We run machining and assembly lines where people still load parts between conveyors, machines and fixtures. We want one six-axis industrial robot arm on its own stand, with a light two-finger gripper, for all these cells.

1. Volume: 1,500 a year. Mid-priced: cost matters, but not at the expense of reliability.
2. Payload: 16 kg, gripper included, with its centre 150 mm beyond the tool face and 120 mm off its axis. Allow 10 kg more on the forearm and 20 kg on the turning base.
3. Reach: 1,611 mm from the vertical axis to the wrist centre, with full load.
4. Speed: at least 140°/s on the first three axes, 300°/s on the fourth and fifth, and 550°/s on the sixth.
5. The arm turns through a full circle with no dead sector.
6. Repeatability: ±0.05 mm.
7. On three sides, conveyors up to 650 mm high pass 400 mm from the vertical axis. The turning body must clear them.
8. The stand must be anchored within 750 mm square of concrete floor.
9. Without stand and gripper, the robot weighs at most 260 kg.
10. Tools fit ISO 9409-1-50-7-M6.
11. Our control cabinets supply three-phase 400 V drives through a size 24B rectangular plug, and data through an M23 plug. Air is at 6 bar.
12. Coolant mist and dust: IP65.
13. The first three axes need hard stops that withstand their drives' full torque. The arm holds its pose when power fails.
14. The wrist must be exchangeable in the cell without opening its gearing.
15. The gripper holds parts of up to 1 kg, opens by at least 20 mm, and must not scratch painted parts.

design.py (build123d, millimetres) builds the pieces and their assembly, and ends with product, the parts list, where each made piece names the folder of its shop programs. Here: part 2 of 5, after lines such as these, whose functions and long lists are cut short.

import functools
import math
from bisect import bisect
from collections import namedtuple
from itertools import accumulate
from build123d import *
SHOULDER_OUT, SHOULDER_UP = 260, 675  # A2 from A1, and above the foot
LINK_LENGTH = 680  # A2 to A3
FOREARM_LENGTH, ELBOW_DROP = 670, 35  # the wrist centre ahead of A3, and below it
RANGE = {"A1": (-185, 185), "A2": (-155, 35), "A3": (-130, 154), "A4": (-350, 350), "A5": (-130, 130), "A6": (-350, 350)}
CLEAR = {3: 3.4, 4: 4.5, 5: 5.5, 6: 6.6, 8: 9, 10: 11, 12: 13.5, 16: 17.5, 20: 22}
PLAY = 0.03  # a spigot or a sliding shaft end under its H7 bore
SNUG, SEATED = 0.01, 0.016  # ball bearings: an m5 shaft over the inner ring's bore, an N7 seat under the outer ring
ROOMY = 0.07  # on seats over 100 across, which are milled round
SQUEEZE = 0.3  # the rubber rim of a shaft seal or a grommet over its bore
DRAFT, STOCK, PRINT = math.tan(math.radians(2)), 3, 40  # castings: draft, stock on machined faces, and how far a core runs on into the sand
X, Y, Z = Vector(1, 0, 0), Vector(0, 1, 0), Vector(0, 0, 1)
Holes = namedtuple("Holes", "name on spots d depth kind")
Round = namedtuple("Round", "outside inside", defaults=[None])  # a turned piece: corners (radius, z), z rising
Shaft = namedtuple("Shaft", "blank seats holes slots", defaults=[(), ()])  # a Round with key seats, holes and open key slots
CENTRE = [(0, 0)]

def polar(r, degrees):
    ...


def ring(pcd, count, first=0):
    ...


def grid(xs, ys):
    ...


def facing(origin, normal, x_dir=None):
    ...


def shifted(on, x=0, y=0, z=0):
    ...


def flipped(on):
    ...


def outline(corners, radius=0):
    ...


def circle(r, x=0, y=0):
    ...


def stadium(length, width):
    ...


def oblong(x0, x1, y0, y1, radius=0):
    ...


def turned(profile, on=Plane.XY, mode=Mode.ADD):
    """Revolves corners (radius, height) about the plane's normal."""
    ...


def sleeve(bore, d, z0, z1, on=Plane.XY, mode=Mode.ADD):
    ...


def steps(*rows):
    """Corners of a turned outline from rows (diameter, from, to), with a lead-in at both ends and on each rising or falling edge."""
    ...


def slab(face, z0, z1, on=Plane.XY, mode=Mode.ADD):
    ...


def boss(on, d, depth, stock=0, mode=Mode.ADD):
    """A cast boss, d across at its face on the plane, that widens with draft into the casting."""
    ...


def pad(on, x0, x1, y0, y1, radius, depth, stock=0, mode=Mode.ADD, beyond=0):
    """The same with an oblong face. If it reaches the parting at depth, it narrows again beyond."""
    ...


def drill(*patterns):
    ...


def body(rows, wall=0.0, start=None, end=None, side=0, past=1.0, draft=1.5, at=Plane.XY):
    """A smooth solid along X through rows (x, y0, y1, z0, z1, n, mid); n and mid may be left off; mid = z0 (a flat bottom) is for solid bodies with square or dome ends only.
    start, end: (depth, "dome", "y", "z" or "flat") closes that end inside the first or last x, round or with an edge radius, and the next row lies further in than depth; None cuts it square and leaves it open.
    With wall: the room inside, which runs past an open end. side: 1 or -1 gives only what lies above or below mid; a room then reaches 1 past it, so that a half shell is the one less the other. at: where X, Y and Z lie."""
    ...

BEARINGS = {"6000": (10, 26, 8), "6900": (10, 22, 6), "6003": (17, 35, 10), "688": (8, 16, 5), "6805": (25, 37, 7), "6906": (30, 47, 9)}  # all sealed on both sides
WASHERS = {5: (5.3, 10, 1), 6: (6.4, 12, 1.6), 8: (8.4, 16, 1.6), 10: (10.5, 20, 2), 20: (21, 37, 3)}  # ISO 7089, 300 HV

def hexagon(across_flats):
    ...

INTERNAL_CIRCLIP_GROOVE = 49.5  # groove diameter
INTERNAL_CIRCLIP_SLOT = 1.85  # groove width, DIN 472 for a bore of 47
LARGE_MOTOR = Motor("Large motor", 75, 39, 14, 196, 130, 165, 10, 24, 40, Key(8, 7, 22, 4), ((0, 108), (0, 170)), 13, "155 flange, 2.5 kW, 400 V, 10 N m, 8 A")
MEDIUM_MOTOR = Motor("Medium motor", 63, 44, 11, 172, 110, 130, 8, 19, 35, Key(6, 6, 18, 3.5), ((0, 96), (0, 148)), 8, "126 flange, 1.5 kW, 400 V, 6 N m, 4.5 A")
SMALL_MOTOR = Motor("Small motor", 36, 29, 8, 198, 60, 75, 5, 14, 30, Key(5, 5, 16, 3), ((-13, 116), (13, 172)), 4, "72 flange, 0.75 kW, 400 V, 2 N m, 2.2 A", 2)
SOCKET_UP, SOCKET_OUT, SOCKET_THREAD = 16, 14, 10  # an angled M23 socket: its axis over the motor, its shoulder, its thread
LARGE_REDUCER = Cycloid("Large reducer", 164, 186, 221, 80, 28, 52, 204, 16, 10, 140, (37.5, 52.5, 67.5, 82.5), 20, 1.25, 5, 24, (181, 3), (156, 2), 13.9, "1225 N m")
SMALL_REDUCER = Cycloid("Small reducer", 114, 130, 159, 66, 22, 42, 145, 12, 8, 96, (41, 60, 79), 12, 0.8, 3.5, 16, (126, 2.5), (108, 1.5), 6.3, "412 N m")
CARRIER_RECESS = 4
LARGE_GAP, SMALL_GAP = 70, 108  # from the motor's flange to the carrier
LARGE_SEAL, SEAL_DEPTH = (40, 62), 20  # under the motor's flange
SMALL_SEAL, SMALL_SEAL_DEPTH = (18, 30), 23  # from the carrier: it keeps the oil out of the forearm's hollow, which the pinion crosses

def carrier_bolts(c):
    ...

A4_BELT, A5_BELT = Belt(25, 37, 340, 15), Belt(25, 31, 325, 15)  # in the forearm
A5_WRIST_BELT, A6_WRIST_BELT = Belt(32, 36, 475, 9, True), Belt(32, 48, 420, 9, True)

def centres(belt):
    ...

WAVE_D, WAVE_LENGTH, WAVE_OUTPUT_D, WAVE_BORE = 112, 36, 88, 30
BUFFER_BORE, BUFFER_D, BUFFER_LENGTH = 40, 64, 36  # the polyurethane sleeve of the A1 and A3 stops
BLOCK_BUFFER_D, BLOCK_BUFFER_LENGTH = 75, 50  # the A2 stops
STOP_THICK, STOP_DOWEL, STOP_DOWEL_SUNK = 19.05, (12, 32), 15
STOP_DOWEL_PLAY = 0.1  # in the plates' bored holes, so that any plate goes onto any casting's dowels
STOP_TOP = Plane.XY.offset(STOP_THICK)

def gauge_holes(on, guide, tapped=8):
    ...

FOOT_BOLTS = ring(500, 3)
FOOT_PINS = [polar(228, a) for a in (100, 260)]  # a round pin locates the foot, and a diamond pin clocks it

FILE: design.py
# ---------------------------------------------------------------- base

FOOT_HIGH, FOOT_TIP, FOOT_LOBE, FOOT_WAIST = 45, 286, (271, 50), 221  # three lobes: tip radius, corner of a lobe, radius between two
FOOT_RELIEF, FOOT_POCKET = 2, 32  # the foot stands on three pads
FOOT_BOLT_SEAT = 24  # leaves a nut's height of thread in the top plate, and the tip 1 above the pedestal's wall
DRUM_R, DRUM_TOP, DRUM_SHEET = 205, 394, 1.9
A1_CARRIER = 385  # the height of the reducer's face under the column
BASE_TOP = A1_CARRIER - LARGE_REDUCER.seat
TOWER_D, TOWER_CEILING = 250, BASE_TOP - 42
POST_ANGLES, POST_IN, POST_SCREW_TURN, POST_SCREW_HEIGHTS = (-13, -100, 95), 178, 4, (70, 240)  # the covers' seams lie on the first two posts
POST_HIGH, POST_BOLTS = 262, grid((189,), (-12, 12))
SHELF_IN, SHELF_OUT, SHELF_THICK, SHELF_SCREWS = 173, 195, 4.76, grid((184,), (-14, 14))  # the harnesses' upper runs slide on it
BOX_BOLTS = grid((-160, -184), (-42, 42))
# The A1 stop lever stands between two ribs of the tower. The column's buffer tips it from one to the other, so A1 travels more than a turn
STOP_ANGLE, STOP_FACE, STOP_PIVOT, STOP_SWING, STOP_PEG_R = -112.5, 135, 85, 12, 149
STOP_PLANE = facing((*polar(STOP_FACE, STOP_ANGLE), STOP_PIVOT), polar(1, STOP_ANGLE), polar(1, STOP_ANGLE + 90))
STOP_HIP, STOP_RIB_TOP = (30, 212), 304  # the lever's widest place lands on the rib
FOOT_EARTH = Plane((*polar(221, 232), 36))
UNDER = flipped(Plane.XY)
DRAIN_ANGLE, DRAIN_FACED = -33.75, 13  # between two case screws, behind the service cover
A1_DRAIN = facing((*polar(122, DRAIN_ANGLE), BASE_TOP - 24), (*polar(1, DRAIN_ANGLE), 0), Z)


def from_below(spots):
    return [(x, -y) for x, y in spots]


def dowel_seats(spots):
    """In a stop plate, with the lead-in toward the casting."""
    return Holes("dowels", UNDER, from_below(spots), STOP_DOWEL[0] + STOP_DOWEL_PLAY, 20, "seat")


def turned_by(spots, angles):
    return [tuple(Vector(p).rotate(Axis.Z, a))[:2] for a in angles for p in spots]


FOOT_SCREWS = from_below(BOX_BOLTS + turned_by(POST_BOLTS, POST_ANGLES))
A1_CASE_SCREWS = ring(LARGE_REDUCER.pcd, LARGE_REDUCER.count)
BASE_HOLES = [
    Holes("foot pins", UNDER.offset(-FOOT_RELIEF), from_below(FOOT_PINS), 12, 16, "ream"),
    Holes("seats of the case screws", UNDER.offset(-TOWER_CEILING), A1_CASE_SCREWS, 22, 2, "flat"),
    Holes("seats of the post and housing screws", UNDER.offset(-FOOT_POCKET), FOOT_SCREWS, 16, 1.5, "flat"),
    Holes("post and housing screws", UNDER.offset(-FOOT_POCKET), FOOT_SCREWS, CLEAR[8], 15, "drill"),
    Holes("reducer seat", Plane.XY.offset(BASE_TOP), CENTRE, LARGE_REDUCER.body + ROOMY, 30, "seat"),
    Holes("case screws", Plane.XY.offset(BASE_TOP), A1_CASE_SCREWS, CLEAR[10], 42, "drill"),
    Holes("seats of the foot bolts", Plane.XY.offset(FOOT_HIGH), FOOT_BOLTS, 50, FOOT_HIGH - FOOT_BOLT_SEAT, "flat"),
    Holes("foot bolts", Plane.XY.offset(FOOT_BOLT_SEAT), FOOT_BOLTS, CLEAR[20], FOOT_BOLT_SEAT + 0.5, "flat"),
    Holes("seat of the earth screw", FOOT_EARTH.offset(9), CENTRE, 20, 9, "flat")]
LEVER_SEAT = Holes("the stop lever's seat", STOP_PLANE.offset(5), CENTRE, 50, 5, "flat")
TOWER_HOLES = [Holes("stop lever", STOP_PLANE, CENTRE, 16, 20, "tap"), Holes("oil way", A1_DRAIN, CENTRE, 10, 32, "drill"), Holes("oil drain", A1_DRAIN, CENTRE, 14, 14, "tap"),
               Holes("earth", FOOT_EARTH, CENTRE, 6, 13, "tap")]


def foot_outline(shrink=0):
    x, y = FOOT_LOBE
    r, a = math.hypot(x, y) - shrink, math.degrees(math.atan2(y, x))
    return Face(Wire([Edge.make_three_point_arc(*points) for k in (0, 120, 240) for points in (
        (polar(r, k - a), polar(FOOT_TIP - shrink, k), polar(r, k + a)), (polar(r, k + a), polar(FOOT_WAIST - shrink, k + 60), polar(r, k + 120 - a)))]))


def stop_rib(side, z):
    hip = Vector(STOP_HIP).rotate(Axis.Z, -STOP_SWING)
    more = (STOP_PIVOT + hip.Y - z) * DRAFT / 2
    corners = [(90, hip.X - more), (STOP_FACE + 19 + more, hip.X - more), (STOP_FACE + 19 + more, hip.X + 14 + more), (50, hip.X + 34 + more)]
    return Rot(0, 0, STOP_ANGLE) * outline([(x, side * y, z) for x, y in corners])


def base_skin(stock=0):
    r = TOWER_D / 2
    with BuildPart() as base:
        loft([Plane.XY.offset(z) * foot_outline(z * 2 * DRAFT) for z in (FOOT_RELIEF, 60)])
        turned([(0, -10), (300, -10), (300, 27), (DRUM_R + 4, FOOT_HIGH), (0, FOOT_HIGH)], mode=Mode.INTERSECT)
        turned([(0, 30), (r + 12, 30), (r + 11, FOOT_HIGH), (r + 7, FOOT_HIGH + 4), (r, BASE_TOP), (r - DRAFT * stock - 0.01, BASE_TOP + stock), (0, BASE_TOP + stock)])
        loft([Rot(0, 0, STOP_ANGLE) * Pos(0, 0, z) * oblong(100, STOP_FACE + out, -w, w) for z, w, out in ((FOOT_HIGH - 5, 18, 4), (STOP_PIVOT + 17, 16, 2))])
        for s in (1, -1):
            loft([stop_rib(s, z) for z in (FOOT_HIGH - 5, STOP_RIB_TOP)])
        if not stock:  # the tower is faced round its drain
            slab(oblong(-DRAIN_FACED, 30, -40, 40), 0, 10, A1_DRAIN, Mode.SUBTRACT)
        for x, y in from_below(FOOT_BOLTS):
            boss(shifted(UNDER, x, y), 58, 4, stock)
        boss(UNDER.offset(27 - BASE_TOP), LARGE_REDUCER.body - 8, 40, mode=Mode.SUBTRACT)
    return base.part


def base_room():
    r = TOWER_D / 2
    with BuildPart() as room:
        turned([(0, 0), (r - 2, 0), (r - 9, TOWER_CEILING - 2), (r - 11, TOWER_CEILING), (0, TOWER_CEILING)])
        turned([(r + 10, 0), (207, 0), (205, FOOT_POCKET - 3), (202, FOOT_POCKET), (r + 15, FOOT_POCKET), (r + 12, FOOT_POCKET - 3)])
    return room.part


def make_base_frame():
    with BuildPart() as base:
        add(base_skin())
        add(base_room(), mode=Mode.SUBTRACT)
        drill(*BASE_HOLES, LEVER_SEAT, *TOWER_HOLES)
    return base.part


def radial(r, degrees, z=0):
    return Plane((*polar(r, degrees), z), x_dir=Z, z_dir=(*polar(1, degrees), 0))


POST_SECTION = [(POST_IN, -24), *[polar(DRUM_R - DRUM_SHEET, a) for a in (-7, -5.5, -4, -2, 0, 2, 4, 5.5, 7)], (POST_IN, 24)]
POST_HOLES = [Holes("foot screws", UNDER, POST_BOLTS, 8, 16, "tap"), Holes("shelf screws", Plane.XY.offset(POST_HIGH), SHELF_SCREWS, 5, 10, "tap"),
              *[Holes("cover screws", radial(DRUM_R - DRUM_SHEET, a), grid(POST_SCREW_HEIGHTS, (0,)), 5, 12, "tap") for a in (-POST_SCREW_TURN, POST_SCREW_TURN)]]


def make_cover_post():
    with BuildPart() as post:
        slab(outline(POST_SECTION), 0, POST_HIGH)
        drill(*POST_HOLES)
    return post.part


def shelf_outline():
    return pierced(circle(SHELF_OUT), circle(SHELF_IN), *[circle(CLEAR[5] / 2, *p) for p in turned_by(SHELF_SCREWS, POST_ANGLES)])


def make_harness_shelf():
    with BuildPart() as shelf:
        slab(shelf_outline(), 0, SHELF_THICK)
    return shelf.part


def make_button_screw():
    with BuildPart() as screw:  # ISO 7380 M5x12, smooth under the harness
        turned([(0, -12), (2, -12), (2.5, -11.5), (2.5, 0), (4.75, 0), (4.75, 0.5), (3.7, 1.9), (2, 2.75), (0, 2.75)])
        slab(hexagon(3), 0.7, 2.75, mode=Mode.SUBTRACT)
    return screw.part


DRUM_SEAM = 0.15  # degrees from a post's middle to a cover's edge
# Three covers of less than half a turn come off sideways under the column. A strip joins two of them over the connector housing
STRIP_ANGLE, STRIP_IN, STRIP_ENDS, STRIP_SCREW_HEIGHTS = 165, 196, (241, 341), (256, 326)
STRIP_SECTION = [(STRIP_IN, -24), *POST_SECTION[1:-1], (STRIP_IN, 24)]
STRIP_HOLES = [h._replace(spots=grid(STRIP_SCREW_HEIGHTS, (0,))) for h in POST_HOLES[2:]]
DRUM_SPAN, REAR_SPAN, SERVICE_SPAN = (POST_ANGLES[0], STRIP_ANGLE), (STRIP_ANGLE, POST_ANGLES[1] + 360), (POST_ANGLES[1], POST_ANGLES[0])
DRUM_NOTCH, DRUM_NOTCH_HIGH = 25.2, 234  # round the connector housing: degrees to each side, height


def make_seam_strip():
    with BuildPart() as strip:
        slab(outline(STRIP_SECTION), *STRIP_ENDS)
        drill(*STRIP_HOLES)
    return strip.part


def cover_screws(span):
    """The angle and the heights of the screws along each edge."""
    return [(edge + s * POST_SCREW_TURN, STRIP_SCREW_HEIGHTS if edge == STRIP_ANGLE else POST_SCREW_HEIGHTS) for edge, s in zip(span, (1, -1))]


def make_drum_cover(span):
    def sheet(start, end, high, grow, mode):
        strip = outline([(*polar(r, start), z) for r, z in ((DRUM_R - DRUM_SHEET - grow, 0), (DRUM_R + grow, 0), (DRUM_R + grow, high), (DRUM_R - DRUM_SHEET - grow, high))])
        revolve(strip, Axis.Z, end - start, mode=mode)

    with BuildPart() as cover:
        sheet(span[0] + DRUM_SEAM, span[1] - DRUM_SEAM, DRUM_TOP - FOOT_HIGH, 0, Mode.ADD)
        if STRIP_ANGLE in span:
            sheet(180 - DRUM_NOTCH, 180 + DRUM_NOTCH, DRUM_NOTCH_HIGH, 1, Mode.SUBTRACT)
        drill(*[Holes("screws", radial(DRUM_R + 1, a), grid(heights, (0,)), 6, 5, "flat") for a, heights in cover_screws(span)])
    return cover.part


STOP_NECK, STOP_TIP, STOP_BORE = 275, 310, 20
STOP_SHANK = [(22, 9), (11, 60), (19, 190), (28, 202)]  # from the eye to the hip; it tapers so that it bends all along
STOP_HOLE = Holes("pivot", STOP_TOP, CENTRE, STOP_BORE, STOP_THICK + 2, "ream")


def stop_lever_outline():
    """Tipped, its head stands upright before the buffer. In a crash the shank bends before a casting breaks."""
    reach, tipped = polar(STOP_PEG_R, RANGE["A1"][1] - 180)[1] + BUFFER_D / 2 + 0.2, math.radians(STOP_SWING)
    side = [(9, -22), (22, -9), *STOP_SHANK, STOP_HIP, *[((h * math.sin(tipped) - reach) / math.cos(tipped), h) for h in (STOP_NECK, STOP_TIP)]]
    return outline(side + [(-x, y) for x, y in side[::-1]], 3)


def make_stop_lever():
    with BuildPart() as lever:
        slab(stop_lever_outline(), 0, STOP_THICK)
        drill(STOP_HOLE)
    return lever.part


def make_shoulder_screw(length):
    with BuildPart() as screw:  # ISO 7379, 20 on M16; the shoulder stands on z = 0
        turned([(0, -22), (7, -22), (8, -21), (8, 0), (9.97, 0), (9.97, length), (15, length), (15, length + 12), (13, length + 14), (0, length + 14)])
        slab(hexagon(10), length + 6, length + 14, mode=Mode.SUBTRACT)
    return screw.part


# ---------------------------------------------------------------- connector housing and resolver box

BOX_FRONT, BOX_REAR, BOX_HALF, BOX_TOP = -141, -340, 85, 276
BOX_MIDDLE, BOX_RISE = (FOOT_HIGH + BOX_TOP) / 2, (BOX_TOP - FOOT_HIGH) / 2
BOX_MOUTH = facing((BOX_REAR, 0, BOX_MIDDLE), -X, -Y)
BOX_BEVEL = facing((BOX_FRONT, -30, 0), (*polar(1, -32), 0), Z)  # inside the drum
BOX_OPENING = (-BOX_HALF + 9, BOX_HALF - 7, -BOX_RISE + 12, BOX_RISE - 12, 28)
LID_SCREWS, LID_THICK = grid((9 - BOX_HALF, BOX_HALF - 9), (9 - BOX_RISE, BOX_RISE - 9)), 4.76
GASKET, GASKET_FITTED = 1, 0.85  # flat rubber, under the cast covers; all rubber is drawn unsqueezed
FOAM, FOAM_FITTED, GASKET_STOP = 3, 2, 9  # closed-cell foam under the thin connector plate, whose screws clamp four rings
RDC_PLANE = facing((-263, BOX_HALF, 153), Y, Z)
RDC_HALF, RDC_DEEP, RDC_WALL, RDC_CORNER = (75, 43), 48, 5, 28
RDC_SCREWS, RDC_SCREW_SEAT = grid((-66, 66), (-34, 34)), RDC_DEEP - 1.5  # the heads bear on spot faces
BOARD_SIZE, BOARD_THICK, BOARD_CORNER, BOARD_UP = (108, 60), 1.6, 4, 8
BOARD_SCREWS, BOARD_HOLE = grid((-49, 49), (-25, 25)), 3.2
RDC_CABLE_HOLES = grid((-59, 59), (0,))
RESOLVER_HEADERS, DATA_HEADER = grid((-38, 38), (-19.5, 0, 19.5)), (-30, 0)
# Two sleeved bundles, and the holes for their grommets. The arm's holds four leads of 8, four of 6, the air tube and two thin leads; the column's two of 9 and two of 6.
ARM_HARNESS, COLUMN_HARNESS, LARGE_GROMMET, SMALL_GROMMET = 28, 21, 34, 28
BOX_EXIT_ANGLE = 65
BOX_EXIT = facing((-163.5, 74.5, 0), polar(1, BOX_EXIT_ANGLE), Z)  # the bevel through which they leave the housing along the drum
HARNESS_OUT = [shifted(BOX_EXIT, z) for z in (100, 150)]
A1_NOTCH_R, NOTCH_POST_FLATS, NOTCH_POST_HIGH = 244, 24, 118  # a post on the housing holds the A1 notch just under the column's rim
NOTCH_POST_SEAT = Plane((-A1_NOTCH_R, 0, BOX_TOP - 3))
NOTCH_POST_HOLES = [Holes("stud", UNDER, CENTRE, 10, 18, "tap"), Holes("notch pin", Plane.XY.offset(NOTCH_POST_HIGH), CENTRE, 8, 11, "pin")]
MOTOR_SOCKET_AT, DATA_SOCKET_AT, EARTH_AT, AIR_AT = (-45, -28), (35, -65), (35, 10), (5, -28)
HAN_SCREWS, HAN_WINDOW = grid((-16, 16), (-65, 65)), (35, 112)  # size 24B rectangular connector
BOX_HOLES = [
    Holes("lid screws", BOX_MOUTH, LID_SCREWS, 5, 13, "tap"),
    Holes("foot screws", UNDER.offset(-FOOT_HIGH), BOX_BOLTS, 8, 20, "tap"),
    Holes("box screws", RDC_PLANE, RDC_SCREWS, 5, 14, "tap"), Holes("standoffs", RDC_PLANE, BOARD_SCREWS, 3, 14, "tap"),
    Holes("board cables", RDC_PLANE, RDC_CABLE_HOLES, 20, 14, "flat"),
    Holes("seat of the notch post", NOTCH_POST_SEAT.offset(3), CENTRE, 30, 3, "flat"), Holes("notch post", NOTCH_POST_SEAT, CENTRE, 10, 15, "tap")]
EXIT_HOLES = [Holes("harness", on, CENTRE, d, 16, "drill") for on, d in zip(HARNESS_OUT, (LARGE_GROMMET, SMALL_GROMMET))]
LID_TOP = Plane.XY.offset(LID_THICK)
LID_HOLES = [Holes("motor socket", shifted(LID_TOP, *MOTOR_SOCKET_AT), HAN_SCREWS, 4, 7, "tap"), Holes("data socket and air union", LID_TOP, [DATA_SOCKET_AT, AIR_AT], 14, 8, "tap"),
             Holes("earth", LID_TOP, [EARTH_AT], 6, 7, "tap")]


def housing_skin(stock=0):
    """The floor and the left side are milled flat; the top and the right side keep their draft."""
    with BuildPart() as housing:
        loft([BOX_MOUTH.offset(z) * oblong(-BOX_HALF - more, BOX_HALF - less, -BOX_RISE - more, BOX_RISE - less)
              for z, more, less in ((stock, 2 * stock, 0), (BOX_REAR - BOX_FRONT, stock / 2, 4))])
        fillet(max(housing.edges(), key=lambda e: e.center().Z - e.center().Y), 8)
        for bevel in (BOX_BEVEL, BOX_EXIT):
            split(bisect_by=bevel, keep=Keep.BOTTOM)
    return housing.part


def housing_room():
    x0, x1, y0, y1, r = BOX_OPENING
    with BuildPart() as room:
        loft([BOX_MOUTH.offset(z) * oblong(x0 + less, x1 - less, y0 + less, y1 - less, r - less) for z, less in ((PRINT, 2), (STOCK, 0), (BOX_REAR - BOX_FRONT + 7, 4))], ruled=True)
        fillet(room.edges().group_by(Axis.X)[-1], 3)
        for bevel, wall in ((BOX_BEVEL, 7), (BOX_EXIT, 14)):
            split(bisect_by=bevel.offset(-wall), keep=Keep.BOTTOM)
    return room.part


def make_connector_housing():
    with BuildPart() as housing:
        add(housing_skin())
        add(housing_room(), mode=Mode.SUBTRACT)
        drill(*BOX_HOLES, *EXIT_HOLES)
    return housing.part


def make_notch_post():
    with BuildPart() as post:
        slab(hexagon(NOTCH_POST_FLATS), 0, NOTCH_POST_HIGH)
        drill(*NOTCH_POST_HOLES)
    return post.part


def pierced(face, *windows):
    return Face(face.outer_wire(), [*face.inner_wires(), *[w.outer_wire() for w in windows]])


def lid_outline(window, hole=CLEAR[5]):
    return pierced(oblong(-BOX_HALF, BOX_HALF, -BOX_RISE, BOX_RISE, 8), window, *[circle(hole / 2, *p) for p in LID_SCREWS])


def connector_plate_outline():
    (x, y), (w, h) = MOTOR_SOCKET_AT, HAN_WINDOW
    return lid_outline(oblong(x - w / 2, x + w / 2, y - h / 2, y + h / 2, 3))


def make_connector_plate():
    with BuildPart() as plate:
        slab(connector_plate_outline(), 0, LID_THICK)
        drill(*LID_HOLES)
    return plate.part


def make_plate_gasket():
    with BuildPart() as gasket:
        slab(lid_outline(oblong(*BOX_OPENING), GASKET_STOP), 0, FOAM)
    return gasket.part


RDC_HOLES = [Holes("screws", UNDER, RDC_SCREWS, CLEAR[5], RDC_DEEP + 1, "drill")]
RDC_SPOT_FACES = Holes("seats of the screws", Plane.XY.offset(RDC_DEEP), RDC_SCREWS, 10, RDC_DEEP - RDC_SCREW_SEAT, "flat")


def box_section(z, less, radius):
    a, b = RDC_HALF
    return Plane.XY.offset(z) * oblong(less - a, a - less, less - b, b - less, radius - less)


def resolver_box_skin(stock=0):
    with BuildPart() as box:
        loft([box_section(-stock, 0, 6), box_section(RDC_DEEP, 1.5, 6)])
        fillet(box.edges().group_by(Axis.Z)[-1], 2)
    return box.part


def resolver_box_room():
    with BuildPart() as room:
        loft([box_section(z, RDC_WALL + less, RDC_CORNER + RDC_WALL) for z, less in ((-PRINT, 1.5), (-STOCK, 0), (RDC_DEEP - RDC_WALL, 1.5))], ruled=True)
        fillet(room.edges().group_by(Axis.Z)[-1], 3)
    return room.part


def make_resolver_box():
    with BuildPart() as box:
        add(resolver_box_skin())
        add(resolver_box_room(), mode=Mode.SUBTRACT)
        drill(*RDC_HOLES, RDC_SPOT_FACES)
    return box.part


def make_box_gasket():
    a, b = RDC_HALF
    with BuildPart() as gasket:
        window = oblong(RDC_WALL - a, a - RDC_WALL, RDC_WALL - b, b - RDC_WALL, RDC_CORNER)
        slab(pierced(oblong(-a, a, -b, b, 6), window, *[circle(CLEAR[5] / 2, *p) for p in RDC_SCREWS]), 0, GASKET)
    return gasket.part


def make_resolver_board():
    with BuildPart() as board:
        with BuildSketch():
            RectangleRounded(*BOARD_SIZE, BOARD_CORNER)
            with Locations(*BOARD_SCREWS):
                Circle(BOARD_HOLE / 2, mode=Mode.SUBTRACT)
        extrude(amount=BOARD_THICK)
    return board.part


def make_standoff():
    with BuildPart() as standoff:
        slab(hexagon(5.5), 0, BOARD_UP)
        sleeve(0, 3, -6, 0)
        sleeve(0, 3, 2, BOARD_UP, mode=Mode.SUBTRACT)
    return standoff.part


HAN_FLANGE, HAN_SOCKET, HAN_HOOD, HAN_GLAND = 5, 28, 100, 78  # heights over the plate


def make_motor_cable_socket():
    with BuildPart() as socket:
        slab(oblong(-22, 22, -71, 71, 4), 0, HAN_FLANGE)
        slab(oblong(-21, 21, -59, 59, 4), HAN_FLANGE, HAN_SOCKET)
        slab(oblong(-16, 16, -54, 54, 2), 0, 12, mode=Mode.SUBTRACT)
        for s in (1, -1):  # locking levers
            slab(oblong(s * 21, s * 25, -48, 48), 14, 40)
        drill(Holes("screws", Plane.XY.offset(HAN_FLANGE), HAN_SCREWS, CLEAR[4], HAN_FLANGE, "flat"))
    return socket.part


def make_motor_cable_hood():
    with BuildPart() as hood:
        slab(oblong(-21, 21, -60, 60, 5), HAN_SOCKET, HAN_HOOD)
        fillet(hood.edges().group_by(Axis.Z)[-1], 4)
        turned([(0, 58), (19, 58), (19, 70), (16, 72), (16, 82), (0, 82)], facing((0, 0, HAN_GLAND), -Y))
    return hood.part


def make_air_union():
    with BuildPart() as union:
        sleeve(6, 14, -14, 0)
        slab(hexagon(17).cut(circle(3)), 0, 5)
        sleeve(6, 12, 5, 14)
    return union.part


def make_data_socket():
    with BuildPart() as socket:
        sleeve(0, 14, -8, 0)
        slab(hexagon(27), 0, 8)
        sleeve(0, 23, 8, 8 + SOCKET_THREAD)
    return socket.part


# ---------------------------------------------------------------- rotating column

DISC_R, DISC_UNDER, DISC_PADS = 255, 398, 417
RING_R, RING_HALF, RING_DISH = 127, 58, 48  # the shoulder ring
A1_MOTOR_SEAT, A2_MOTOR_SEAT = A1_CARRIER + LARGE_GAP, 55
A2_CARRIER = A2_MOTOR_SEAT - LARGE_GAP
UPRIGHT = Plane((0, 0, 0), x_dir=Z, z_dir=Y)
SHOULDER = facing((SHOULDER_OUT, 0, SHOULDER_UP), Y)
COLUMN_CARRIERS = [Plane.XY.offset(A1_CARRIER), SHOULDER.offset(A2_CARRIER)]
# height, rear, front, half width, fullness
COLUMN_ROWS = [(z, rear, front, -w, w, n) for z, rear, front, w, n in (
    (404, -185, 228, 176, 2.4), (416, -163, 208, 150, 2.5), (436, -150, 222, 131, 2.6), (470, -144, 257, 120, 2.7), (510, -140, 296, 113, 2.8),
    (560, -136, 330, 103, 2.8), (620, -110, 345, 84, 3), (680, 0, 340, 63, 3.4), (730, 100, 320, 53, 4), (780, 168, 300, 48, 4))]
COLUMN_ROOM_ROWS = [(z, rear, front, -w, w, n) for z, rear, front, w, n in (
    (424, -124, 194, 113, 2.6), (470, -130, 238, 108, 2.7), (510, -133, 276, 104, 2.8), (560, -129, 312, 95, 2.8), (620, -103, 327, 76, 3),
    (660, -30, 325, 57, 3), (690, 40, 300, 36, 2.6), (708, 90, 250, 14, 2.2))]
COLUMN_RIM = [(-200, 497), (-140, 505), (-94, 517), (-36, 532), (25, 562), (77, 624), (122, 706), (182, 782)]  # the edge of the motor's hollow, from the side
COLUMN_WINDOW = [(226, 514), (158, 536), (152, 490), (166, 452)]
HOOD_ROWS = [(-70, 472, -226, -130), (0, 477, -231, -120), (50, 466, -224, -110), (95, 442, -198, -100), (140, 411, -150, -106)]  # over the harness: y, top, rear, front
HOOD_ROOM_ROWS = [(-50, 463, -218, -130), (0, 466, -221, -134), (50, 455, -214, -124), (95, 431, -188, -112)]
HOOD_MOUTH = facing((-179, -42, 444), (-0.16, -0.92, 0.36), (0.92, -0.16, 0))
HOOD_BORE = 40
HOOD_OUTLET = facing((-189, 28, 470), (0.16, 0.8, 0.58), (0.8, -0.16, 0))  # for the column's harness
CABLE_TIE = facing((-102, 118, 480), (0.88, 0.43, -0.2), (0.43, -0.88, 0))
FORK_PADS = (97, -121)  # for the fork-lift pockets
JUNCTION_SCREWS = grid((-15, 15), (0,))
COLUMN_JUNCTION = facing((0, 142, 444), Y)
A1_GAUGE = Plane((-A1_NOTCH_R, 0, DISC_UNDER + 12), x_dir=Y, z_dir=Z)
A1_PEG = shifted(UNDER, *polar(STOP_PEG_R, 180 - STOP_ANGLE), -DISC_UNDER)
PEG_PLAY = 1  # the buffer turns on the greased peg, so that it rolls on the stop lever's edge as it picks the lever up
PEG_D, PEG_RELIEF = BUFFER_BORE - PEG_PLAY, 72  # a relief round the peg's root gives the buffer its end play
A1_FILLER = facing((24, -156, 427), -Y)  # its way opens over the reducer and sets the oil's level
A1_GAUGE_SEAT, A1_GAUGE_CUT = (-39, 39, -12, 21, 8), 24
A2_GAUGE = facing((SHOULDER_OUT - 8, 3, SHOULDER_UP + 156), Y)
# A steel plate across the column's right carries two buffers, which the link arm's flanks meet end on. Its y halves the sector that the arm never enters
A2_STOP_MIDDLE, A2_STOP_SLANT = 180 - sum(RANGE["A2"]) / 2, (RANGE["A2"][1] - RANGE["A2"][0]) / 2 - 90
A2_STOP = facing((SHOULDER_OUT, -112, SHOULDER_UP), -Y, X.rotate(Axis.Y, 90 - A2_STOP_MIDDLE))
A2_STOP_SCREWS = grid((-80, 80), (146,))
A2_STOP_DOWELS = [(x, y + s * 20) for x, y in A2_STOP_SCREWS for s in (1, -1)]
A2_BUFFER_ALONG, A2_BUFFER_OFF = 150, 83.5 + BLOCK_BUFFER_LENGTH  # a buffer's seat: along the link arm at the end of its range, and off its middle
A2_BUFFER_SEAT = turned_by([(A2_BUFFER_ALONG + along, A2_BUFFER_OFF) for along in (-41, 0, 34)], [A2_STOP_SLANT])
A2_BUFFERS = [facing((s * A2_BUFFER_SEAT[1][0], A2_BUFFER_SEAT[1][1], STOP_THICK / 2), polar(1, s * A2_STOP_SLANT - 90), Z) for s in (1, -1)]
A2_PLATE_HOLES = [Holes("screws", UNDER, from_below(A2_STOP_SCREWS), CLEAR[16], 20, "drill"), dowel_seats(A2_STOP_DOWELS),
                  *[Holes("buffer", on, CENTRE, 10, 23, "tap") for on in A2_BUFFERS]]


def a2_plate_outline():
    """Its inner edge stays clear of the link arm until a buffer is pressed to half its length."""
    side = [(40, 128), (74, 114), (96, 114), A2_BUFFER_SEAT[0], A2_BUFFER_SEAT[2], (168, 182), (90, 198)]
    return outline(side + [(-x, y) for x, y in side[::-1]], 4)


def make_a2_stop_plate():
    with BuildPart() as plate:
        slab(a2_plate_outline(), 0, STOP_THICK)
        drill(*A2_PLATE_HOLES)
    return plate.part


def motor_seat(on, m, turn=0):
    return [Holes("motor spigot", on, CENTRE, m.spigot + ROOMY, 4, "seat"), Holes("motor screws", on, ring(m.pcd, 4, 45 + turn), m.screw, 2 * m.screw + 1, "tap")]


def carrier_seat(on, c):
    """on: the carrier's face, looking away from the motor."""
    return [Holes("carrier seat", on.offset(CARRIER_RECESS), CENTRE, c.carrier + ROOMY, CARRIER_RECESS, "seat"), Holes("carrier screws", on, carrier_bolts(c), c.screw, 2 * c.screw + 3, "tap")]


COLUMN_HOLES = [
    *carrier_seat(UNDER.offset(-A1_CARRIER), LARGE_REDUCER),
    *motor_seat(Plane.XY.offset(A1_MOTOR_SEAT), LARGE_MOTOR), Holes("seal", Plane.XY.offset(A1_MOTOR_SEAT - 4), CENTRE, LARGE_SEAL[1], SEAL_DEPTH - 4, "seat"),
    *gauge_holes(A1_GAUGE, 13, 14), Holes("for a cable holder", Plane.XY.offset(DISC_UNDER + 10), [(-165, 180)], 6, 12, "tap"),
    *motor_seat(SHOULDER.offset(A2_MOTOR_SEAT), LARGE_MOTOR), Holes("seal", SHOULDER.offset(A2_MOTOR_SEAT - 4), CENTRE, LARGE_SEAL[1], SEAL_DEPTH - 4, "seat"),
    Holes("for cable holders", SHOULDER.offset(RING_DISH), [polar(102, a) for a in (-79, -101, -166)], 6, 10, "tap"), *gauge_holes(A2_GAUGE, 59),
    *carrier_seat(flipped(SHOULDER).offset(-A2_CARRIER), LARGE_REDUCER),
    Holes("stop plate", A2_STOP, A2_STOP_SCREWS, 16, 29, "tap"), Holes("stop dowels", A2_STOP, A2_STOP_DOWELS, STOP_DOWEL[0], STOP_DOWEL_SUNK + 1, "ream")]
FILLER_SEAT = Holes("the filler plug's seat", A1_FILLER.offset(2), CENTRE, 20, 2, "flat")
DISC_HOLES = [Holes("buffer's screw", A1_PEG.offset(BUFFER_LENGTH), CENTRE, 8, 20, "tap"), Holes("oil way", A1_FILLER, CENTRE, 12, 117, "drill"), Holes("oil filler", A1_FILLER, CENTRE, 14, 14, "tap")]
FORK_HOLES = Holes("fork pockets", Plane.XY.offset(DISC_PADS), grid(FORK_PADS, (-192, -168, 168, 192)), 10, 23, "tap")
HOOD_HOLES = [Holes("arm's harness", HOOD_MOUTH, CENTRE, HOOD_BORE, 185, "drill"), Holes("column's harness", HOOD_OUTLET.offset(11), CENTRE, SMALL_GROMMET, 55, "drill")]


def hood_section(y, top, x0, x1, low=DISC_UNDER + 2):
    x, w = (x0 + x1) / 2, (x1 - x0) / 2
    arch = Edge.make_spline([Vector(x + w * u, y, low + (top - low) * v) for u, v in ((-1, 0), (-0.74, 0.72), (0, 1), (0.74, 0.72), (1, 0))])
    return Wire([arch, Edge.make_line(arch @ 1, arch @ 0)])


def disc_pad(x, half, y):
    """A pad on the disc that runs from the column's skirt out to y, with draft."""
    loft([Plane.XZ.offset(-v) * oblong(x - half - more, x + half + more, DISC_UNDER + 4, DISC_PADS - 2 + more) for v, more in ((y, 0), (0.3 * y, 0.014 * abs(y)))])

@functools.cache
def column_skin(stock=0):
    with BuildPart() as column:
        add(body(COLUMN_ROWS, at=UPRIGHT))
        rim = Edge.make_spline([Vector(p) for p in COLUMN_RIM])
        above = Wire.make_polygon([COLUMN_RIM[-1], (182, 800), (-200, 800), COLUMN_RIM[0]], close=False)
        for s in (1, -1):
            extrude(Plane.XZ * Face(Wire([rim, *above.edges()])), amount=200, dir=(0.6 * DRAFT, s, -0.8 * DRAFT), mode=Mode.SUBTRACT)
        hub = A1_CARRIER - CARRIER_RECESS
        turned([(0, hub - stock), (94 - stock / 3, hub - stock), (100, DISC_UNDER), (DISC_R - 2, DISC_UNDER), (DISC_R, DISC_UNDER + 2), (DISC_R, DISC_UNDER + 6), (DISC_R - 4, DISC_UNDER + 9),
                (120, DISC_UNDER + 18), (0, DISC_UNDER + 18)])
        turned([(0, -RING_HALF), (RING_R - 4, -RING_HALF), (RING_R - 2, 2 - RING_HALF), (RING_R, 0), (RING_R - 2, RING_HALF - 5), (RING_R - 6, RING_HALF), (0, RING_HALF)], SHOULDER)
        turned([(0, RING_DISH), (111, RING_DISH), (116, RING_HALF), (119, 110), (0, 110)], SHOULDER, Mode.SUBTRACT)
        pad(SHOULDER.offset(A2_MOTOR_SEAT), -78, 78, -78, 78, 22, 10, stock)
        boss(SHOULDER.offset(A2_CARRIER - CARRIER_RECESS), LARGE_REDUCER.flange + 4, 100, mode=Mode.SUBTRACT)  # the ring shrouds the reducer
        turned([(0, -76), (114, -76), (124, -92), (128, -140), (0, -140)], SHOULDER, Mode.SUBTRACT)  # room for the link arm's hub
        pad(A2_GAUGE, -30, 30, -14, 42, 10, 3, beyond=55)
        for x, y in A2_STOP_SCREWS:
            pad(shifted(A2_STOP, x, y), -18, 18, -33, 33, 16, 111, stock)
        sleeve(0, PEG_D, -1, BUFFER_LENGTH, A1_PEG)
        add(Solid.make_loft([hood_section(*row) for row in HOOD_ROWS]).split(HOOD_MOUTH, Keep.BOTTOM))
        for x, s in grid(FORK_PADS, (1, -1)):
            disc_pad(x, 24, s * math.sqrt((DISC_R - 5) ** 2 - (abs(x) + 24) ** 2))
        loft([Plane.XZ.offset(y) * oblong(-DISC_R - 2 + abs(y) / 40, -225, DISC_UNDER + 2 + abs(y) / 40, A1_GAUGE.origin.Z + 3 - abs(y) / 40) for y in (-29, 0, 29)], ruled=True)
        pad(COLUMN_JUNCTION, -24, 24, -20, 32, 4, 36)
        boss(A1_FILLER.offset(2), 25, 70)
    return column.part


@functools.cache
def column_room(stock=0):
    """The hollow round the A1 motor, which runs up the neck and round the shoulder's hub."""
    with BuildPart() as room:
        add(body(COLUMN_ROOM_ROWS, at=UPRIGHT))
        turned([(0, -10), (114, -10), (115, 0), (113, 40), (0, 40)], SHOULDER)
        turned([(0, -120), (138, -120), (124, -7), (92, -5), (92, 34), (124, 36), (128, 120), (0, 120)], SHOULDER, Mode.SUBTRACT)
        pad(Plane.XY.offset(A1_MOTOR_SEAT), -76, 76, -76, 76, 32, 50, stock, Mode.SUBTRACT)
        boss(A1_FILLER.offset(-30), 22, 60, mode=Mode.SUBTRACT)
        for x, y in A2_STOP_SCREWS:
            pad(shifted(flipped(A2_STOP), x, -y, 42), -18, 18, -33, 33, 16, 40, mode=Mode.SUBTRACT)
        slab(outline(COLUMN_WINDOW, 8), -135, 135, Plane.XZ)
    return room.part


def under_room():
    """The hood's hollow and the relief round the hub, both open below."""
    with BuildPart() as room:
        loft([Plane((24, 0, DISC_UNDER + z)) * Face(Wire(Edge.make_ellipse(a, b))) for z, a, b in ((-2, 182, 142), (13, 168, 128))])
        for at, r in (((0, 0, DISC_UNDER), 102), (A1_PEG.origin, BUFFER_D / 2 + 2)):
            turned([(0, -3), (r, -3), (r + 3, 14), (0, 14)], Plane(at), Mode.SUBTRACT)
        for a in range(-60, 61, 30):  # ribs, which bring the arm's moment into the hub
            slab(outline([(0, -6), (0, 6), (14, 8), (14, -8)]), 0, 130, radial(90, a, DISC_UNDER), Mode.SUBTRACT)
        sleeve(PEG_D, PEG_RELIEF, -PEG_PLAY, PEG_PLAY, A1_PEG)
        add(Solid.make_loft([hood_section(*row, DISC_UNDER - 2) for row in HOOD_ROOM_ROWS]).split(HOOD_MOUTH.offset(-14), Keep.BOTTOM))
    return room.part


def oil_room(on):
    """The cored room between a carrier (on) and its motor's seal."""
    with BuildPart() as room:
        turned([(0, -30), (56, -30), (57, 0), (55, 34), (50, 39), (24, 41), (22.5, 110), (0, 110)], on)
    return room.part


def make_column():
    with BuildPart() as column:
        add(column_skin())
        add(column_room(), mode=Mode.SUBTRACT)
        add([under_room(), *[oil_room(on) for on in COLUMN_CARRIERS]], mode=Mode.SUBTRACT)
        slab(oblong(*A1_GAUGE_SEAT), 0, A1_GAUGE_CUT, A1_GAUGE, Mode.SUBTRACT)
        drill(*COLUMN_HOLES, FORK_HOLES, FILLER_SEAT, *DISC_HOLES, *HOOD_HOLES)
    return column.part


def make_harness_gland():
    with BuildPart() as gland:
        turned([(ARM_HARNESS / 2 + 2, -14), (HOOD_BORE / 2 - 1, -14), (HOOD_BORE / 2 + SQUEEZE, -12), (HOOD_BORE / 2 + SQUEEZE, 0), (25, 0), (25, 12), (18, 24), (ARM_HARNESS / 2, 24), (ARM_HARNESS / 2, 0)])
    return gland.part


JUNCTION_HIGH = 31


def make_junction():
    with BuildPart() as junction:  # moulded over the end of the harness's sleeve: the leads fan out of it unbroken, and part only at their plugs
        slab(oblong(-23, 23, -20, 20, 5), 0, JUNCTION_HIGH)
        fillet(junction.edges().group_by(Axis.Z)[-1], 2)
        drill(Holes("screws", Plane.XY.offset(JUNCTION_HIGH), JUNCTION_SCREWS, CLEAR[5], JUNCTION_HIGH, "flat"))
    return junction.part


COLUMN_HOLES.append(Holes("junction", COLUMN_JUNCTION, JUNCTION_SCREWS, 5, 12, "tap"))

# ---------------------------------------------------------------- link arm

LINK_MID, LINK_WALL = -128, 13  # its parting, along y
# along, half width, inner and outer face (as -y)
LINK_ROWS = [(x, -w, w, inner, outer, (3.2, 7), -LINK_MID) for x, w, inner, outer in (
    (-122, 122, 79, 150), (10, 121, 79, 156), (70, 101, 79, 164), (130, 83, 80, 176), (210, 79, 83, 186), (320, 74, 88, 190), (430, 69, 94, 186), (530, 64, 98, 176),
    (610, 73, 99, 163), (672, 88, 99, 155), (768, 88, 99, 150))]
LINK_ROOM = (128, 596)
LINK_WINDOWS, LINK_WINDOW = (195, 510), (96, 52)  # for the harness, in the outer face
A3_MOTOR_SEAT, A3_MOTOR_BOSS = 58, 148
A3_CARRIER = A3_MOTOR_SEAT - SMALL_GAP
# each end: its seat, its reducer, the length of its screw holes, and the depth of the oil room and of the floor under it
LINK_ENDS = [(facing((0, A2_CARRIER - LARGE_REDUCER.seat, 0), Y), LARGE_REDUCER, 43, 49, 63), (facing((LINK_LENGTH, A3_CARRIER - SMALL_REDUCER.seat, 0), Y), SMALL_REDUCER, 33.5, 30, 43)]
LINK_RIM = 2  # of a seat, round its reducer's flange
OIL_PLUGS, PLUG_SPOT_D, PLUG_SPOT_DEEP = grid((-32, 32), (0,)), 21, 2  # their copper rings seal on spot faces
LINK_NOTCHES = [facing((156, -70, 0), Y), facing((LINK_LENGTH - 134, -92, 0), Y)]
LINK_CLAMPS = [facing((x, -y, 0), -Y, X) for x, y in ((128, 181), (580, 174))]  # hold the harness on both sides of the windows
CLAMP_SPAN, CLAMP_FOOT = 44, 12
CLAMP_SCREWS, LINK_EARTH = grid((0,), (-CLAMP_SPAN / 2, CLAMP_SPAN / 2)), shifted(LINK_CLAMPS[0], 0, 38)
LINK_HOLES = [
    *[Holes("harness clamp", on, CLAMP_SCREWS, 4, 10, "tap") for on in LINK_CLAMPS], Holes("earth", LINK_EARTH, CENTRE, 6, 12, "tap"),
    *[h for on, c, grip, room, floor in LINK_ENDS for h in (
        Holes("reducer seat", on, CENTRE, c.body + ROOMY, c.length - c.seat + 2, "seat"), Holes("case screws", on, ring(c.pcd, c.count), CLEAR[c.screw], grip + 1, "drill"),
        Holes("heads of the case screws", facing((on.origin.X, -180, 0), -Y), ring(c.pcd, c.count), WASHERS[c.screw][1] + 1, 180 + on.origin.Y - grip, "flat"),
        Holes("the oil plugs' seats", flipped(on).offset(floor), OIL_PLUGS, PLUG_SPOT_D, PLUG_SPOT_DEEP, "flat"),
        Holes("oil plugs", flipped(on).offset(floor), OIL_PLUGS, 14, floor - room + 4, "tap"))],
    *[Holes("notch pin", on, CENTRE, 8, 28, "ream") for on in LINK_NOTCHES]]


@functools.cache
def link_skin(stock=0):
    with BuildPart() as link:
        add(body(LINK_ROWS, start=(122, "z"), end=(88, "z"), at=Plane.XZ))
        for on, c, grip, room, floor in LINK_ENDS:
            boss(on, c.flange + 2 * LINK_RIM, on.origin.Y - LINK_MID - 1, stock)
            boss(flipped(on).offset(room), c.body - 10, room + 10, mode=Mode.SUBTRACT)
            boss(on.offset(-floor), c.body - 26, 60, mode=Mode.SUBTRACT)
        for on, wide in zip(LINK_CLAMPS, (47, 30)):
            pad(on, -14.5, 14.5, -30, wide, 4, 24)
        for on in LINK_NOTCHES:
            loft([on.offset(z) * Pos(-8, 0) * stadium(44 + grow, 24 + grow) for z, grow in ((0, 0), (-16, 14))])
    return link.part


@functools.cache
def link_room():
    inner = [row for row in LINK_ROWS if LINK_ROOM[0] + 40 < row[0] < LINK_ROOM[1] - 40]
    rows = [(LINK_ROOM[0] - LINK_WALL, *LINK_ROWS[3][1:]), *inner, (LINK_ROOM[1], -66, 66, 99, 166, *inner[-1][5:])]
    with BuildPart() as room:
        add(body(rows, LINK_WALL, start=(32, "flat"), end=(24, "flat"), at=Plane.XZ))
        for x in LINK_WINDOWS:
            loft([Plane.XZ.offset(z) * Pos(x, 0) * stadium(LINK_WINDOW[0] + grow, LINK_WINDOW[1] + grow) for z, grow in ((145, 3), (225, -3))])
    return room.part


def make_link_arm():
    with BuildPart() as link:
        add(link_skin())
        add(link_room(), mode=Mode.SUBTRACT)
        drill(*LINK_HOLES)
    return link.part


# ---------------------------------------------------------------- forearm

FOREARM_REAR, FOREARM_STEP, FOREARM_FRONT, REAR_WALL = -152, -124, 390, 12  # faces for the A5 and A6 motors, the A4 motor and the wrist
FOREARM_LEDGE = -80  # the height of the step in the rear face
ELBOW = facing((0, 0, 0), Y)
SHAFT_LINE = facing((0, 0, -ELBOW_DROP), X)
# along, underside, top, half width, fullness
FOREARM_ROWS = [(x, low, top, -w, w, n) for x, low, top, w, n in (
    (-160, -178, 99, 45, 5), (-124, -176, 98, 46, 5), (-70, -159, 90, 48, 4.8), (-18, -129, 81, 49, 4.5), (50, -104, 66, 50, 4), (130, -94, 41, 52, 3.2),
    (220, -89, 27, 54, 2.6), (310, -89, 23, 56, 2.2), (345, -97, 28, 62, 2), (375, -111, 41, 76, 2), (385, -112, 42, 77, 2))]
FOREARM_ROOM_ROWS = [(x, low, top, -w, w, n) for x, low, top, w, n in (
    (-145, -169, 91, 38, 5), (-112, -166, 90, 38, 5), (-70, -150, 82, 40, 4.8), (-18, -120, 73, 41, 4.5), (50, -95, 57, 42, 4), (130, -85, 32, 43, 3.2),
    (220, -80, 18, 45, 2.6), (310, -80, 14, 47, 2.2), (350, -85, 15, 50, 2), (450, -86, 16, 51, 2))]
# The wrist motors' flanges, with their sockets to the left.
WRIST_MOTORS = {"A4": facing((FOREARM_STEP, 0, -ELBOW_DROP - centres(A4_BELT)), -X), "A5": facing((FOREARM_REAR, 0, centres(A5_BELT) - ELBOW_DROP), -X),
                "A6": facing((FOREARM_REAR, 0, -ELBOW_DROP), -X)}
BELTED_SEAT = SMALL_MOTOR.spigot + 2 * SMALL_MOTOR.shift + 1
FOREARM_FLANGE_R, ROOT_SPIGOT, ROOT_SCREW_ANGLES = 79, 124, (60, 90, 120, -60, -90, -120)
ROOT_SCREWS = [polar(FOREARM_FLANGE_R - 6, a) for a in ROOT_SCREW_ANGLES]
# Through a window over each belt it is led onto its pulleys, and its tension is measured
BELT_WINDOWS = [facing((x, -52, z), -Y) for x, z in ((-119, 18), (-91, -88))]
BELT_WINDOW, WINDOW_DEEP, WINDOW_COVER, WINDOW_SCREWS = (-20, 20, -40, 40, 10), 19, (-31, 31, -51, 51, 8), grid((-25.5, 25.5), (-30, 30))
BULKHEAD, BULKHEAD_LIP = -58, 6  # carries the rear bearing of the shafts
BEARING_BACK = flipped(SHAFT_LINE).offset(-BULKHEAD)
A4_SET_SCREW, A4_SET_ANGLE = -67, 195  # along and about the shafts; a driver reaches it through a hole under the lower window's gasket
DRIVER_HOLE = Holes("for the driver", Plane(SHAFT_LINE.location * radial(55, A4_SET_ANGLE, A4_SET_SCREW).location), CENTRE, 5, 18, "drill")
A3_GAUGE = facing((22, 3, -132), Y, (0.94, 0, 0.34))
# One buffer on a steel plate meets either flank of the link arm
A3_STOP, A3_STOP_PADS, A3_STOP_PAD = facing((0, -60, 0), -Y), grid((145, 215), (-28,)), (-15, 15, -38, 38, 10)
A3_STOP_SCREWS = [(x, y + s * 25) for x, y in A3_STOP_PADS for s in (1, -1)]
A3_BUFFER_AT, STOP_PIN_FOOT = polar(158.5, sum(RANGE["A3"]) / 2), 29
FOREARM_JUNCTION = facing((-92, 53, -84), Y)
CLIP_SEAT, CLIP_BOSS = facing((-72, -46, 68), -Y, -Z), 18  # holds the harness clear of the link arm
HOLDER_SEAT, HOLDER_BOSS, HOLDER_BOSS_DEEP = facing((98, 52, -56), Y), 18, 25  # a boss inside the wall keeps the cable holder's empty thread out of the belt room
LOAD_PAD = Plane((282, 0, 40))  # for further equipment
VALVE_SLANT = 15
VALVE_PAD = Plane(Pos(75, 0, 71) * Rot(0, VALVE_SLANT, 0))
VALVE_PLATE_SCREWS = grid((-32, 66), (-14, 14))
FOREARM_PADS = [(LOAD_PAD, -42, 42, 26), (VALVE_PAD, -44, 78, 26)]  # from, to, half width
FOREARM_HOLES = [
    *carrier_seat(flipped(ELBOW).offset(-A3_CARRIER), SMALL_REDUCER), Holes("pinion", flipped(ELBOW).offset(-A3_CARRIER), CENTRE, 20, 28, "flat"),
    Holes("stop plate", A3_STOP, A3_STOP_SCREWS, 10, 30, "tap"), Holes("stop dowels", A3_STOP, A3_STOP_PADS, STOP_DOWEL[0], STOP_DOWEL_SUNK + 3, "ream"),
    *[Holes("window cover", on, WINDOW_SCREWS, 4, 8, "tap") for on in BELT_WINDOWS], Holes("for a cable holder", HOLDER_SEAT, CENTRE, 8, 16, "tap"),
    *motor_seat(ELBOW.offset(A3_MOTOR_SEAT), MEDIUM_MOTOR, 45), Holes("seal", flipped(ELBOW).offset(-A3_CARRIER), CENTRE, SMALL_SEAL[1], SMALL_SEAL_DEPTH, "seat"),
    Holes("pinion", ELBOW.offset(A3_MOTOR_SEAT - 4), CENTRE, 38, 26, "flat"), *gauge_holes(A3_GAUGE, 64),
    Holes("junction", FOREARM_JUNCTION, JUNCTION_SCREWS, 5, 18, "tap"),
    Holes("motor spigot", WRIST_MOTORS["A6"], CENTRE, SMALL_MOTOR.spigot, REAR_WALL + 1, "seat"),
    *[Holes("belted motor's spigot", WRIST_MOTORS[axis], CENTRE, BELTED_SEAT, REAR_WALL + 1, "flat") for axis in ("A4", "A5")],
    *[Holes("motor screws", on, ring(SMALL_MOTOR.pcd, 4, 45), 5, REAR_WALL + 2, "tap") for on in WRIST_MOTORS.values()],
    Holes("shaft bearing", BEARING_BACK.offset(BULKHEAD_LIP), CENTRE, BEARINGS["6906"][1] - SEATED, BULKHEAD_LIP + BEARINGS["6906"][2], "bore"),
    Holes("shafts", BEARING_BACK, CENTRE, 40, 17, "flat"), Holes("harness clip", CLIP_SEAT, CENTRE, 6, 17, "tap"),
    Holes("wrist spigot", SHAFT_LINE.offset(FOREARM_FRONT), CENTRE, ROOT_SPIGOT + ROOMY, 29, "seat"), Holes("heads of the A4 reducer's screws", SHAFT_LINE.offset(FOREARM_FRONT - 29), CENTRE, WAVE_D, 6, "flat"),
    Holes("wrist screws", SHAFT_LINE.offset(FOREARM_FRONT), ROOT_SCREWS, 6, 14, "tap"),
    Holes("further equipment", LOAD_PAD, grid((-28, 28), (-14, 14)), 6, 12, "tap"), Holes("valve plate", VALVE_PAD, VALVE_PLATE_SCREWS, 6, 11, "tap")]


def behind_steps(inset, mode):
    """All that lies behind the forearm's stepped rear face, or behind a face so much further in."""
    ledge = FOREARM_LEDGE + 0.7 * max(inset, 0)
    slab(oblong(-80, 80, -200, 120), -170, FOREARM_REAR + inset, Plane.YZ, mode)
    loft([Plane.XZ.offset(y) * oblong(-170, FOREARM_STEP + inset + abs(y) / 50, -200, ledge + abs(y) / 50) for y in (-80, 0, 80)], ruled=True, mode=mode)


def pad_outline(x0, x1, half):
    """A pad on the forearm's top, with draft to both sides of the parting."""
    return outline([(x0, 0), (x0 + 2, -half), (x1 - 2, -half), (x1, 0), (x1 - 2, half), (x0 + 2, half)])


@functools.cache
def forearm_skin(stock=0):
    with BuildPart() as forearm:
        add(body(FOREARM_ROWS, at=Plane.XZ))
        behind_steps(-STOCK, Mode.SUBTRACT)
        if not stock:  # the motors' seats are faced
            slab(oblong(-80, 80, -200, 120), -170, FOREARM_REAR, Plane.YZ, Mode.SUBTRACT)
            slab(oblong(-80, 80, -200, FOREARM_LEDGE - 1), -170, FOREARM_STEP, Plane.YZ, Mode.SUBTRACT)
        turned([(0, 358), (64, 358), (FOREARM_FLANGE_R, 371), (FOREARM_FLANGE_R, FOREARM_FRONT + stock), (0, FOREARM_FRONT + stock)], SHAFT_LINE)
        boss(ELBOW.offset(A3_MOTOR_SEAT), A3_MOTOR_BOSS, A3_MOTOR_SEAT - 1, stock)
        boss(flipped(ELBOW).offset(CARRIER_RECESS - A3_CARRIER), 140, CARRIER_RECESS - A3_CARRIER - 1)
        for x, y in A3_STOP_PADS:
            pad(shifted(A3_STOP, x, y), *A3_STOP_PAD, 24, stock)
        for on in BELT_WINDOWS:
            pad(on, *WINDOW_COVER, 16, stock)
        pad(A3_GAUGE, -30, 30, -40, 14, 10, 3, beyond=60)
        pad(FOREARM_JUNCTION, -25, 25, -22, 22, 6, 12)
        boss(CLIP_SEAT, CLIP_BOSS, 12)
        for on, *sizes in FOREARM_PADS:
            slab(pad_outline(*sizes), -32, stock, on)
    return forearm.part


@functools.cache
def forearm_room():
    with BuildPart() as room:
        add(body(FOREARM_ROOM_ROWS, at=Plane.XZ))
        behind_steps(REAR_WALL, Mode.SUBTRACT)
        boss(flipped(ELBOW).offset(-32), 146, 30, mode=Mode.SUBTRACT)
        boss(ELBOW.offset(-24), 120, 30, mode=Mode.SUBTRACT)
        boss(flipped(HOLDER_SEAT).offset(HOLDER_BOSS_DEEP), HOLDER_BOSS, HOLDER_BOSS_DEEP, mode=Mode.SUBTRACT)
        slab(outline([(-60, -14), (-16, -32), (16, -32), (60, -14), (60, 14), (16, 32), (-16, 32), (-60, 14)]), BULKHEAD - BULKHEAD_LIP, BULKHEAD + 15, SHAFT_LINE, Mode.SUBTRACT)
        for on in WRIST_MOTORS.values():
            sleeve(0, SMALL_MOTOR.spigot - 6, -REAR_WALL - 2, 40, on)
    return room.part


def make_forearm():
    with BuildPart() as forearm:
        add(forearm_skin())
        add(forearm_room(), mode=Mode.SUBTRACT)
        for on in BELT_WINDOWS:
            slab(oblong(*BELT_WINDOW), -WINDOW_DEEP, 0, on, Mode.SUBTRACT)
        sleeve(0, INTERNAL_CIRCLIP_GROOVE, 0, INTERNAL_CIRCLIP_SLOT, BEARING_BACK, Mode.SUBTRACT)
        drill(*FOREARM_HOLES, DRIVER_HOLE)
    return forearm.part


def window_cover_outline():
    return pierced(oblong(*WINDOW_COVER), *[circle(CLEAR[4] / 2, *p) for p in WINDOW_SCREWS])


def make_window_cover():
    with BuildPart() as cover:
        slab(window_cover_outline(), 0, LID_THICK)
    return cover.part


def make_window_gasket():
    with BuildPart() as gasket:
        slab(pierced(window_cover_outline(), oblong(*BELT_WINDOW)), 0, GASKET)
    return gasket.part


A3_PLATE_FRONT = 230
A3_PLATE = [(130, -66), (A3_PLATE_FRONT, -66), (A3_PLATE_FRONT, 12), (176, 68), (120, 68), (120, 12)]
A3_PLATE_HOLES = [Holes("screws", UNDER, from_below(A3_STOP_SCREWS), CLEAR[10], 20, "drill"), dowel_seats(A3_STOP_PADS),
                  Holes("pin", UNDER, from_below([A3_BUFFER_AT]), 20, 20, "ream")]
STOP_PIN = Shaft(Round(steps((20 - PLAY, -15, 0), (48, 0, STOP_PIN_FOOT), (BUFFER_BORE, STOP_PIN_FOOT, STOP_PIN_FOOT + BUFFER_LENGTH))), [],
                 [Holes("end screw", Plane.XY.offset(STOP_PIN_FOOT + BUFFER_LENGTH), CENTRE, 8, 20, "tap")])
# A bracket on the plate's front edge leads the harness across the link arm's plane, in the sector that the arm never enters
BRACKET_SEAT = facing(A3_STOP.from_local_coords((A3_PLATE_FRONT, A3_STOP_PADS[1][1], STOP_THICK / 2)), X)
BRACKET_THICK, BRACKET_SCREWS, BRACKET_CLAMP_AT = 4.76, grid((0,), (-12.5, 12.5)), (-90, 36)
BRACKET = [(9, -20), (9, 36), (-48, 36), (-76, 64), (-104, 64), (-104, 8), (-9, 8), (-9, -20)]
BRACKET_CLAMP = shifted(BRACKET_SEAT, *BRACKET_CLAMP_AT, BRACKET_THICK)
BRACKET_TAPS = Holes("harness clamp", Plane((*BRACKET_CLAMP_AT, BRACKET_THICK)), CLAMP_SCREWS, 4, 7, "tap")
A3_PLATE_TAPS = Holes("harness bracket", Plane(A3_STOP.location.inverse() * BRACKET_SEAT.location), BRACKET_SCREWS, 5, 9, "tap")


def make_a3_stop_plate():
    with BuildPart() as plate:
        slab(outline(A3_PLATE, 10), 0, STOP_THICK)
        drill(*A3_PLATE_HOLES, A3_PLATE_TAPS)
    return plate.part


def bracket_outline():
    return pierced(outline(BRACKET, 4), *[circle(CLEAR[5] / 2, *p) for p in BRACKET_SCREWS])


def make_harness_bracket():
    with BuildPart() as bracket:
        slab(bracket_outline(), 0, BRACKET_THICK)
        drill(BRACKET_TAPS)
    return bracket.part


P_CLIP_D = 28  # diameter of the cable, pipe or hose that it holds
P_CLIP_W = 15  # width of the steel band
P_CLIP_T = 1  # thickness of the band
P_CLIP_LINER = 1.8  # thickness of the rubber under the band
P_CLIP_BEND = 1.5  # inner radius of the upper leg's bend
P_CLIP_HOLE = 6.4  # screw hole
P_CLIP_HX = 25  # from the bundle's axis to the screw
P_CLIP_END = 32.5  # from the bundle's axis to the legs' end
P_CLIP_RUN = 10  # straight rubber on the lower leg
P_CLIP_ARC = 304  # how far the rubber goes round the loop
P_CLIP_WIDE = 17.4  # width over the rubber
P_CLIP = f"retaining clamp DIN 3016, {P_CLIP_D} x {P_CLIP_W}, with rubber profile"
HARNESS_CLIP, CLIP_UP, CLIP_LEGS = shifted(CLIP_SEAT, -P_CLIP_HX), P_CLIP_D / 2 + P_CLIP_LINER + P_CLIP_T, 2 * P_CLIP_T + 0.2


def make_p_clip_band():
    r, b = P_CLIP_D / 2 + P_CLIP_LINER + P_CLIP_T / 2, P_CLIP_BEND + P_CLIP_T / 2  # to the middle of the band: the loop, the upper leg's bend
    zl, zu = r + P_CLIP_T / 2, 1.5 * P_CLIP_T + 0.2
    fall = math.asin((zl - zu - b) / (r + b))
    xb = (r + b) * math.cos(fall)
    deg = math.degrees(fall)
    with BuildPart() as band:
        with BuildLine(Plane.XZ) as path:
            Line((P_CLIP_END, P_CLIP_T / 2), (0, P_CLIP_T / 2))
            CenterArc((0, zl), r, -90, -270 - deg)
            CenterArc((xb, zu + b), b, 180 - deg, 90 + deg)
            Line((xb, zu), (P_CLIP_END, zu))
        with BuildSketch(Plane(origin=(P_CLIP_END, 0, P_CLIP_T / 2), x_dir=(0, 1, 0), z_dir=(-1, 0, 0))):
            Rectangle(P_CLIP_W, P_CLIP_T)
        sweep(path=path.line)
        with Locations((P_CLIP_HX, 0)):
            Cylinder(P_CLIP_HOLE / 2, 10, mode=Mode.SUBTRACT)
        fillet(band.edges().filter_by(Axis.Z).group_by(Axis.X)[-1], 0.4 * P_CLIP_W)  # the legs' rounded ends
    return band.part


def make_p_clip_liner():
    r = P_CLIP_D / 2 + P_CLIP_LINER  # the band's inside
    zl = r + P_CLIP_T
    with BuildPart() as liner:
        with BuildSketch(Plane.YZ) as channel:  # a channel that grips the band's edges
            with Locations((0, (P_CLIP_T + P_CLIP_LINER - 0.8) / 2)):
                Rectangle(P_CLIP_WIDE, P_CLIP_T + P_CLIP_LINER + 0.8)
            with Locations((0, P_CLIP_T / 2)):
                Rectangle(P_CLIP_W + 0.1, P_CLIP_T + 0.1, mode=Mode.SUBTRACT)
            with Locations((0, -0.5)):
                Rectangle(P_CLIP_W - 4, 1.2, mode=Mode.SUBTRACT)
        extrude(amount=P_CLIP_RUN)
        revolve(channel.sketch, axis=Axis((0, 0, zl), (0, 1, 0)), revolution_arc=P_CLIP_ARC)
        split(bisect_by=Plane.XY)  # the screw presses the lips flat on the face below
    return liner.part


# ---------------------------------------------------------------- shafts in the forearm; z is measured from A3

WRIST_R, WRIST_REAR = 73, -190  # the wrist's drum, and its seam from the wrist centre
SEAM = FOREARM_LENGTH + WRIST_REAR
A4_UNIT, ROOT_WALL = 374, 12  # the seat of the A4 reducer
A5_CROSS, A6_CROSS = -centres(A5_WRIST_BELT), -centres(A6_WRIST_BELT)  # the cross shafts, from the wrist centre
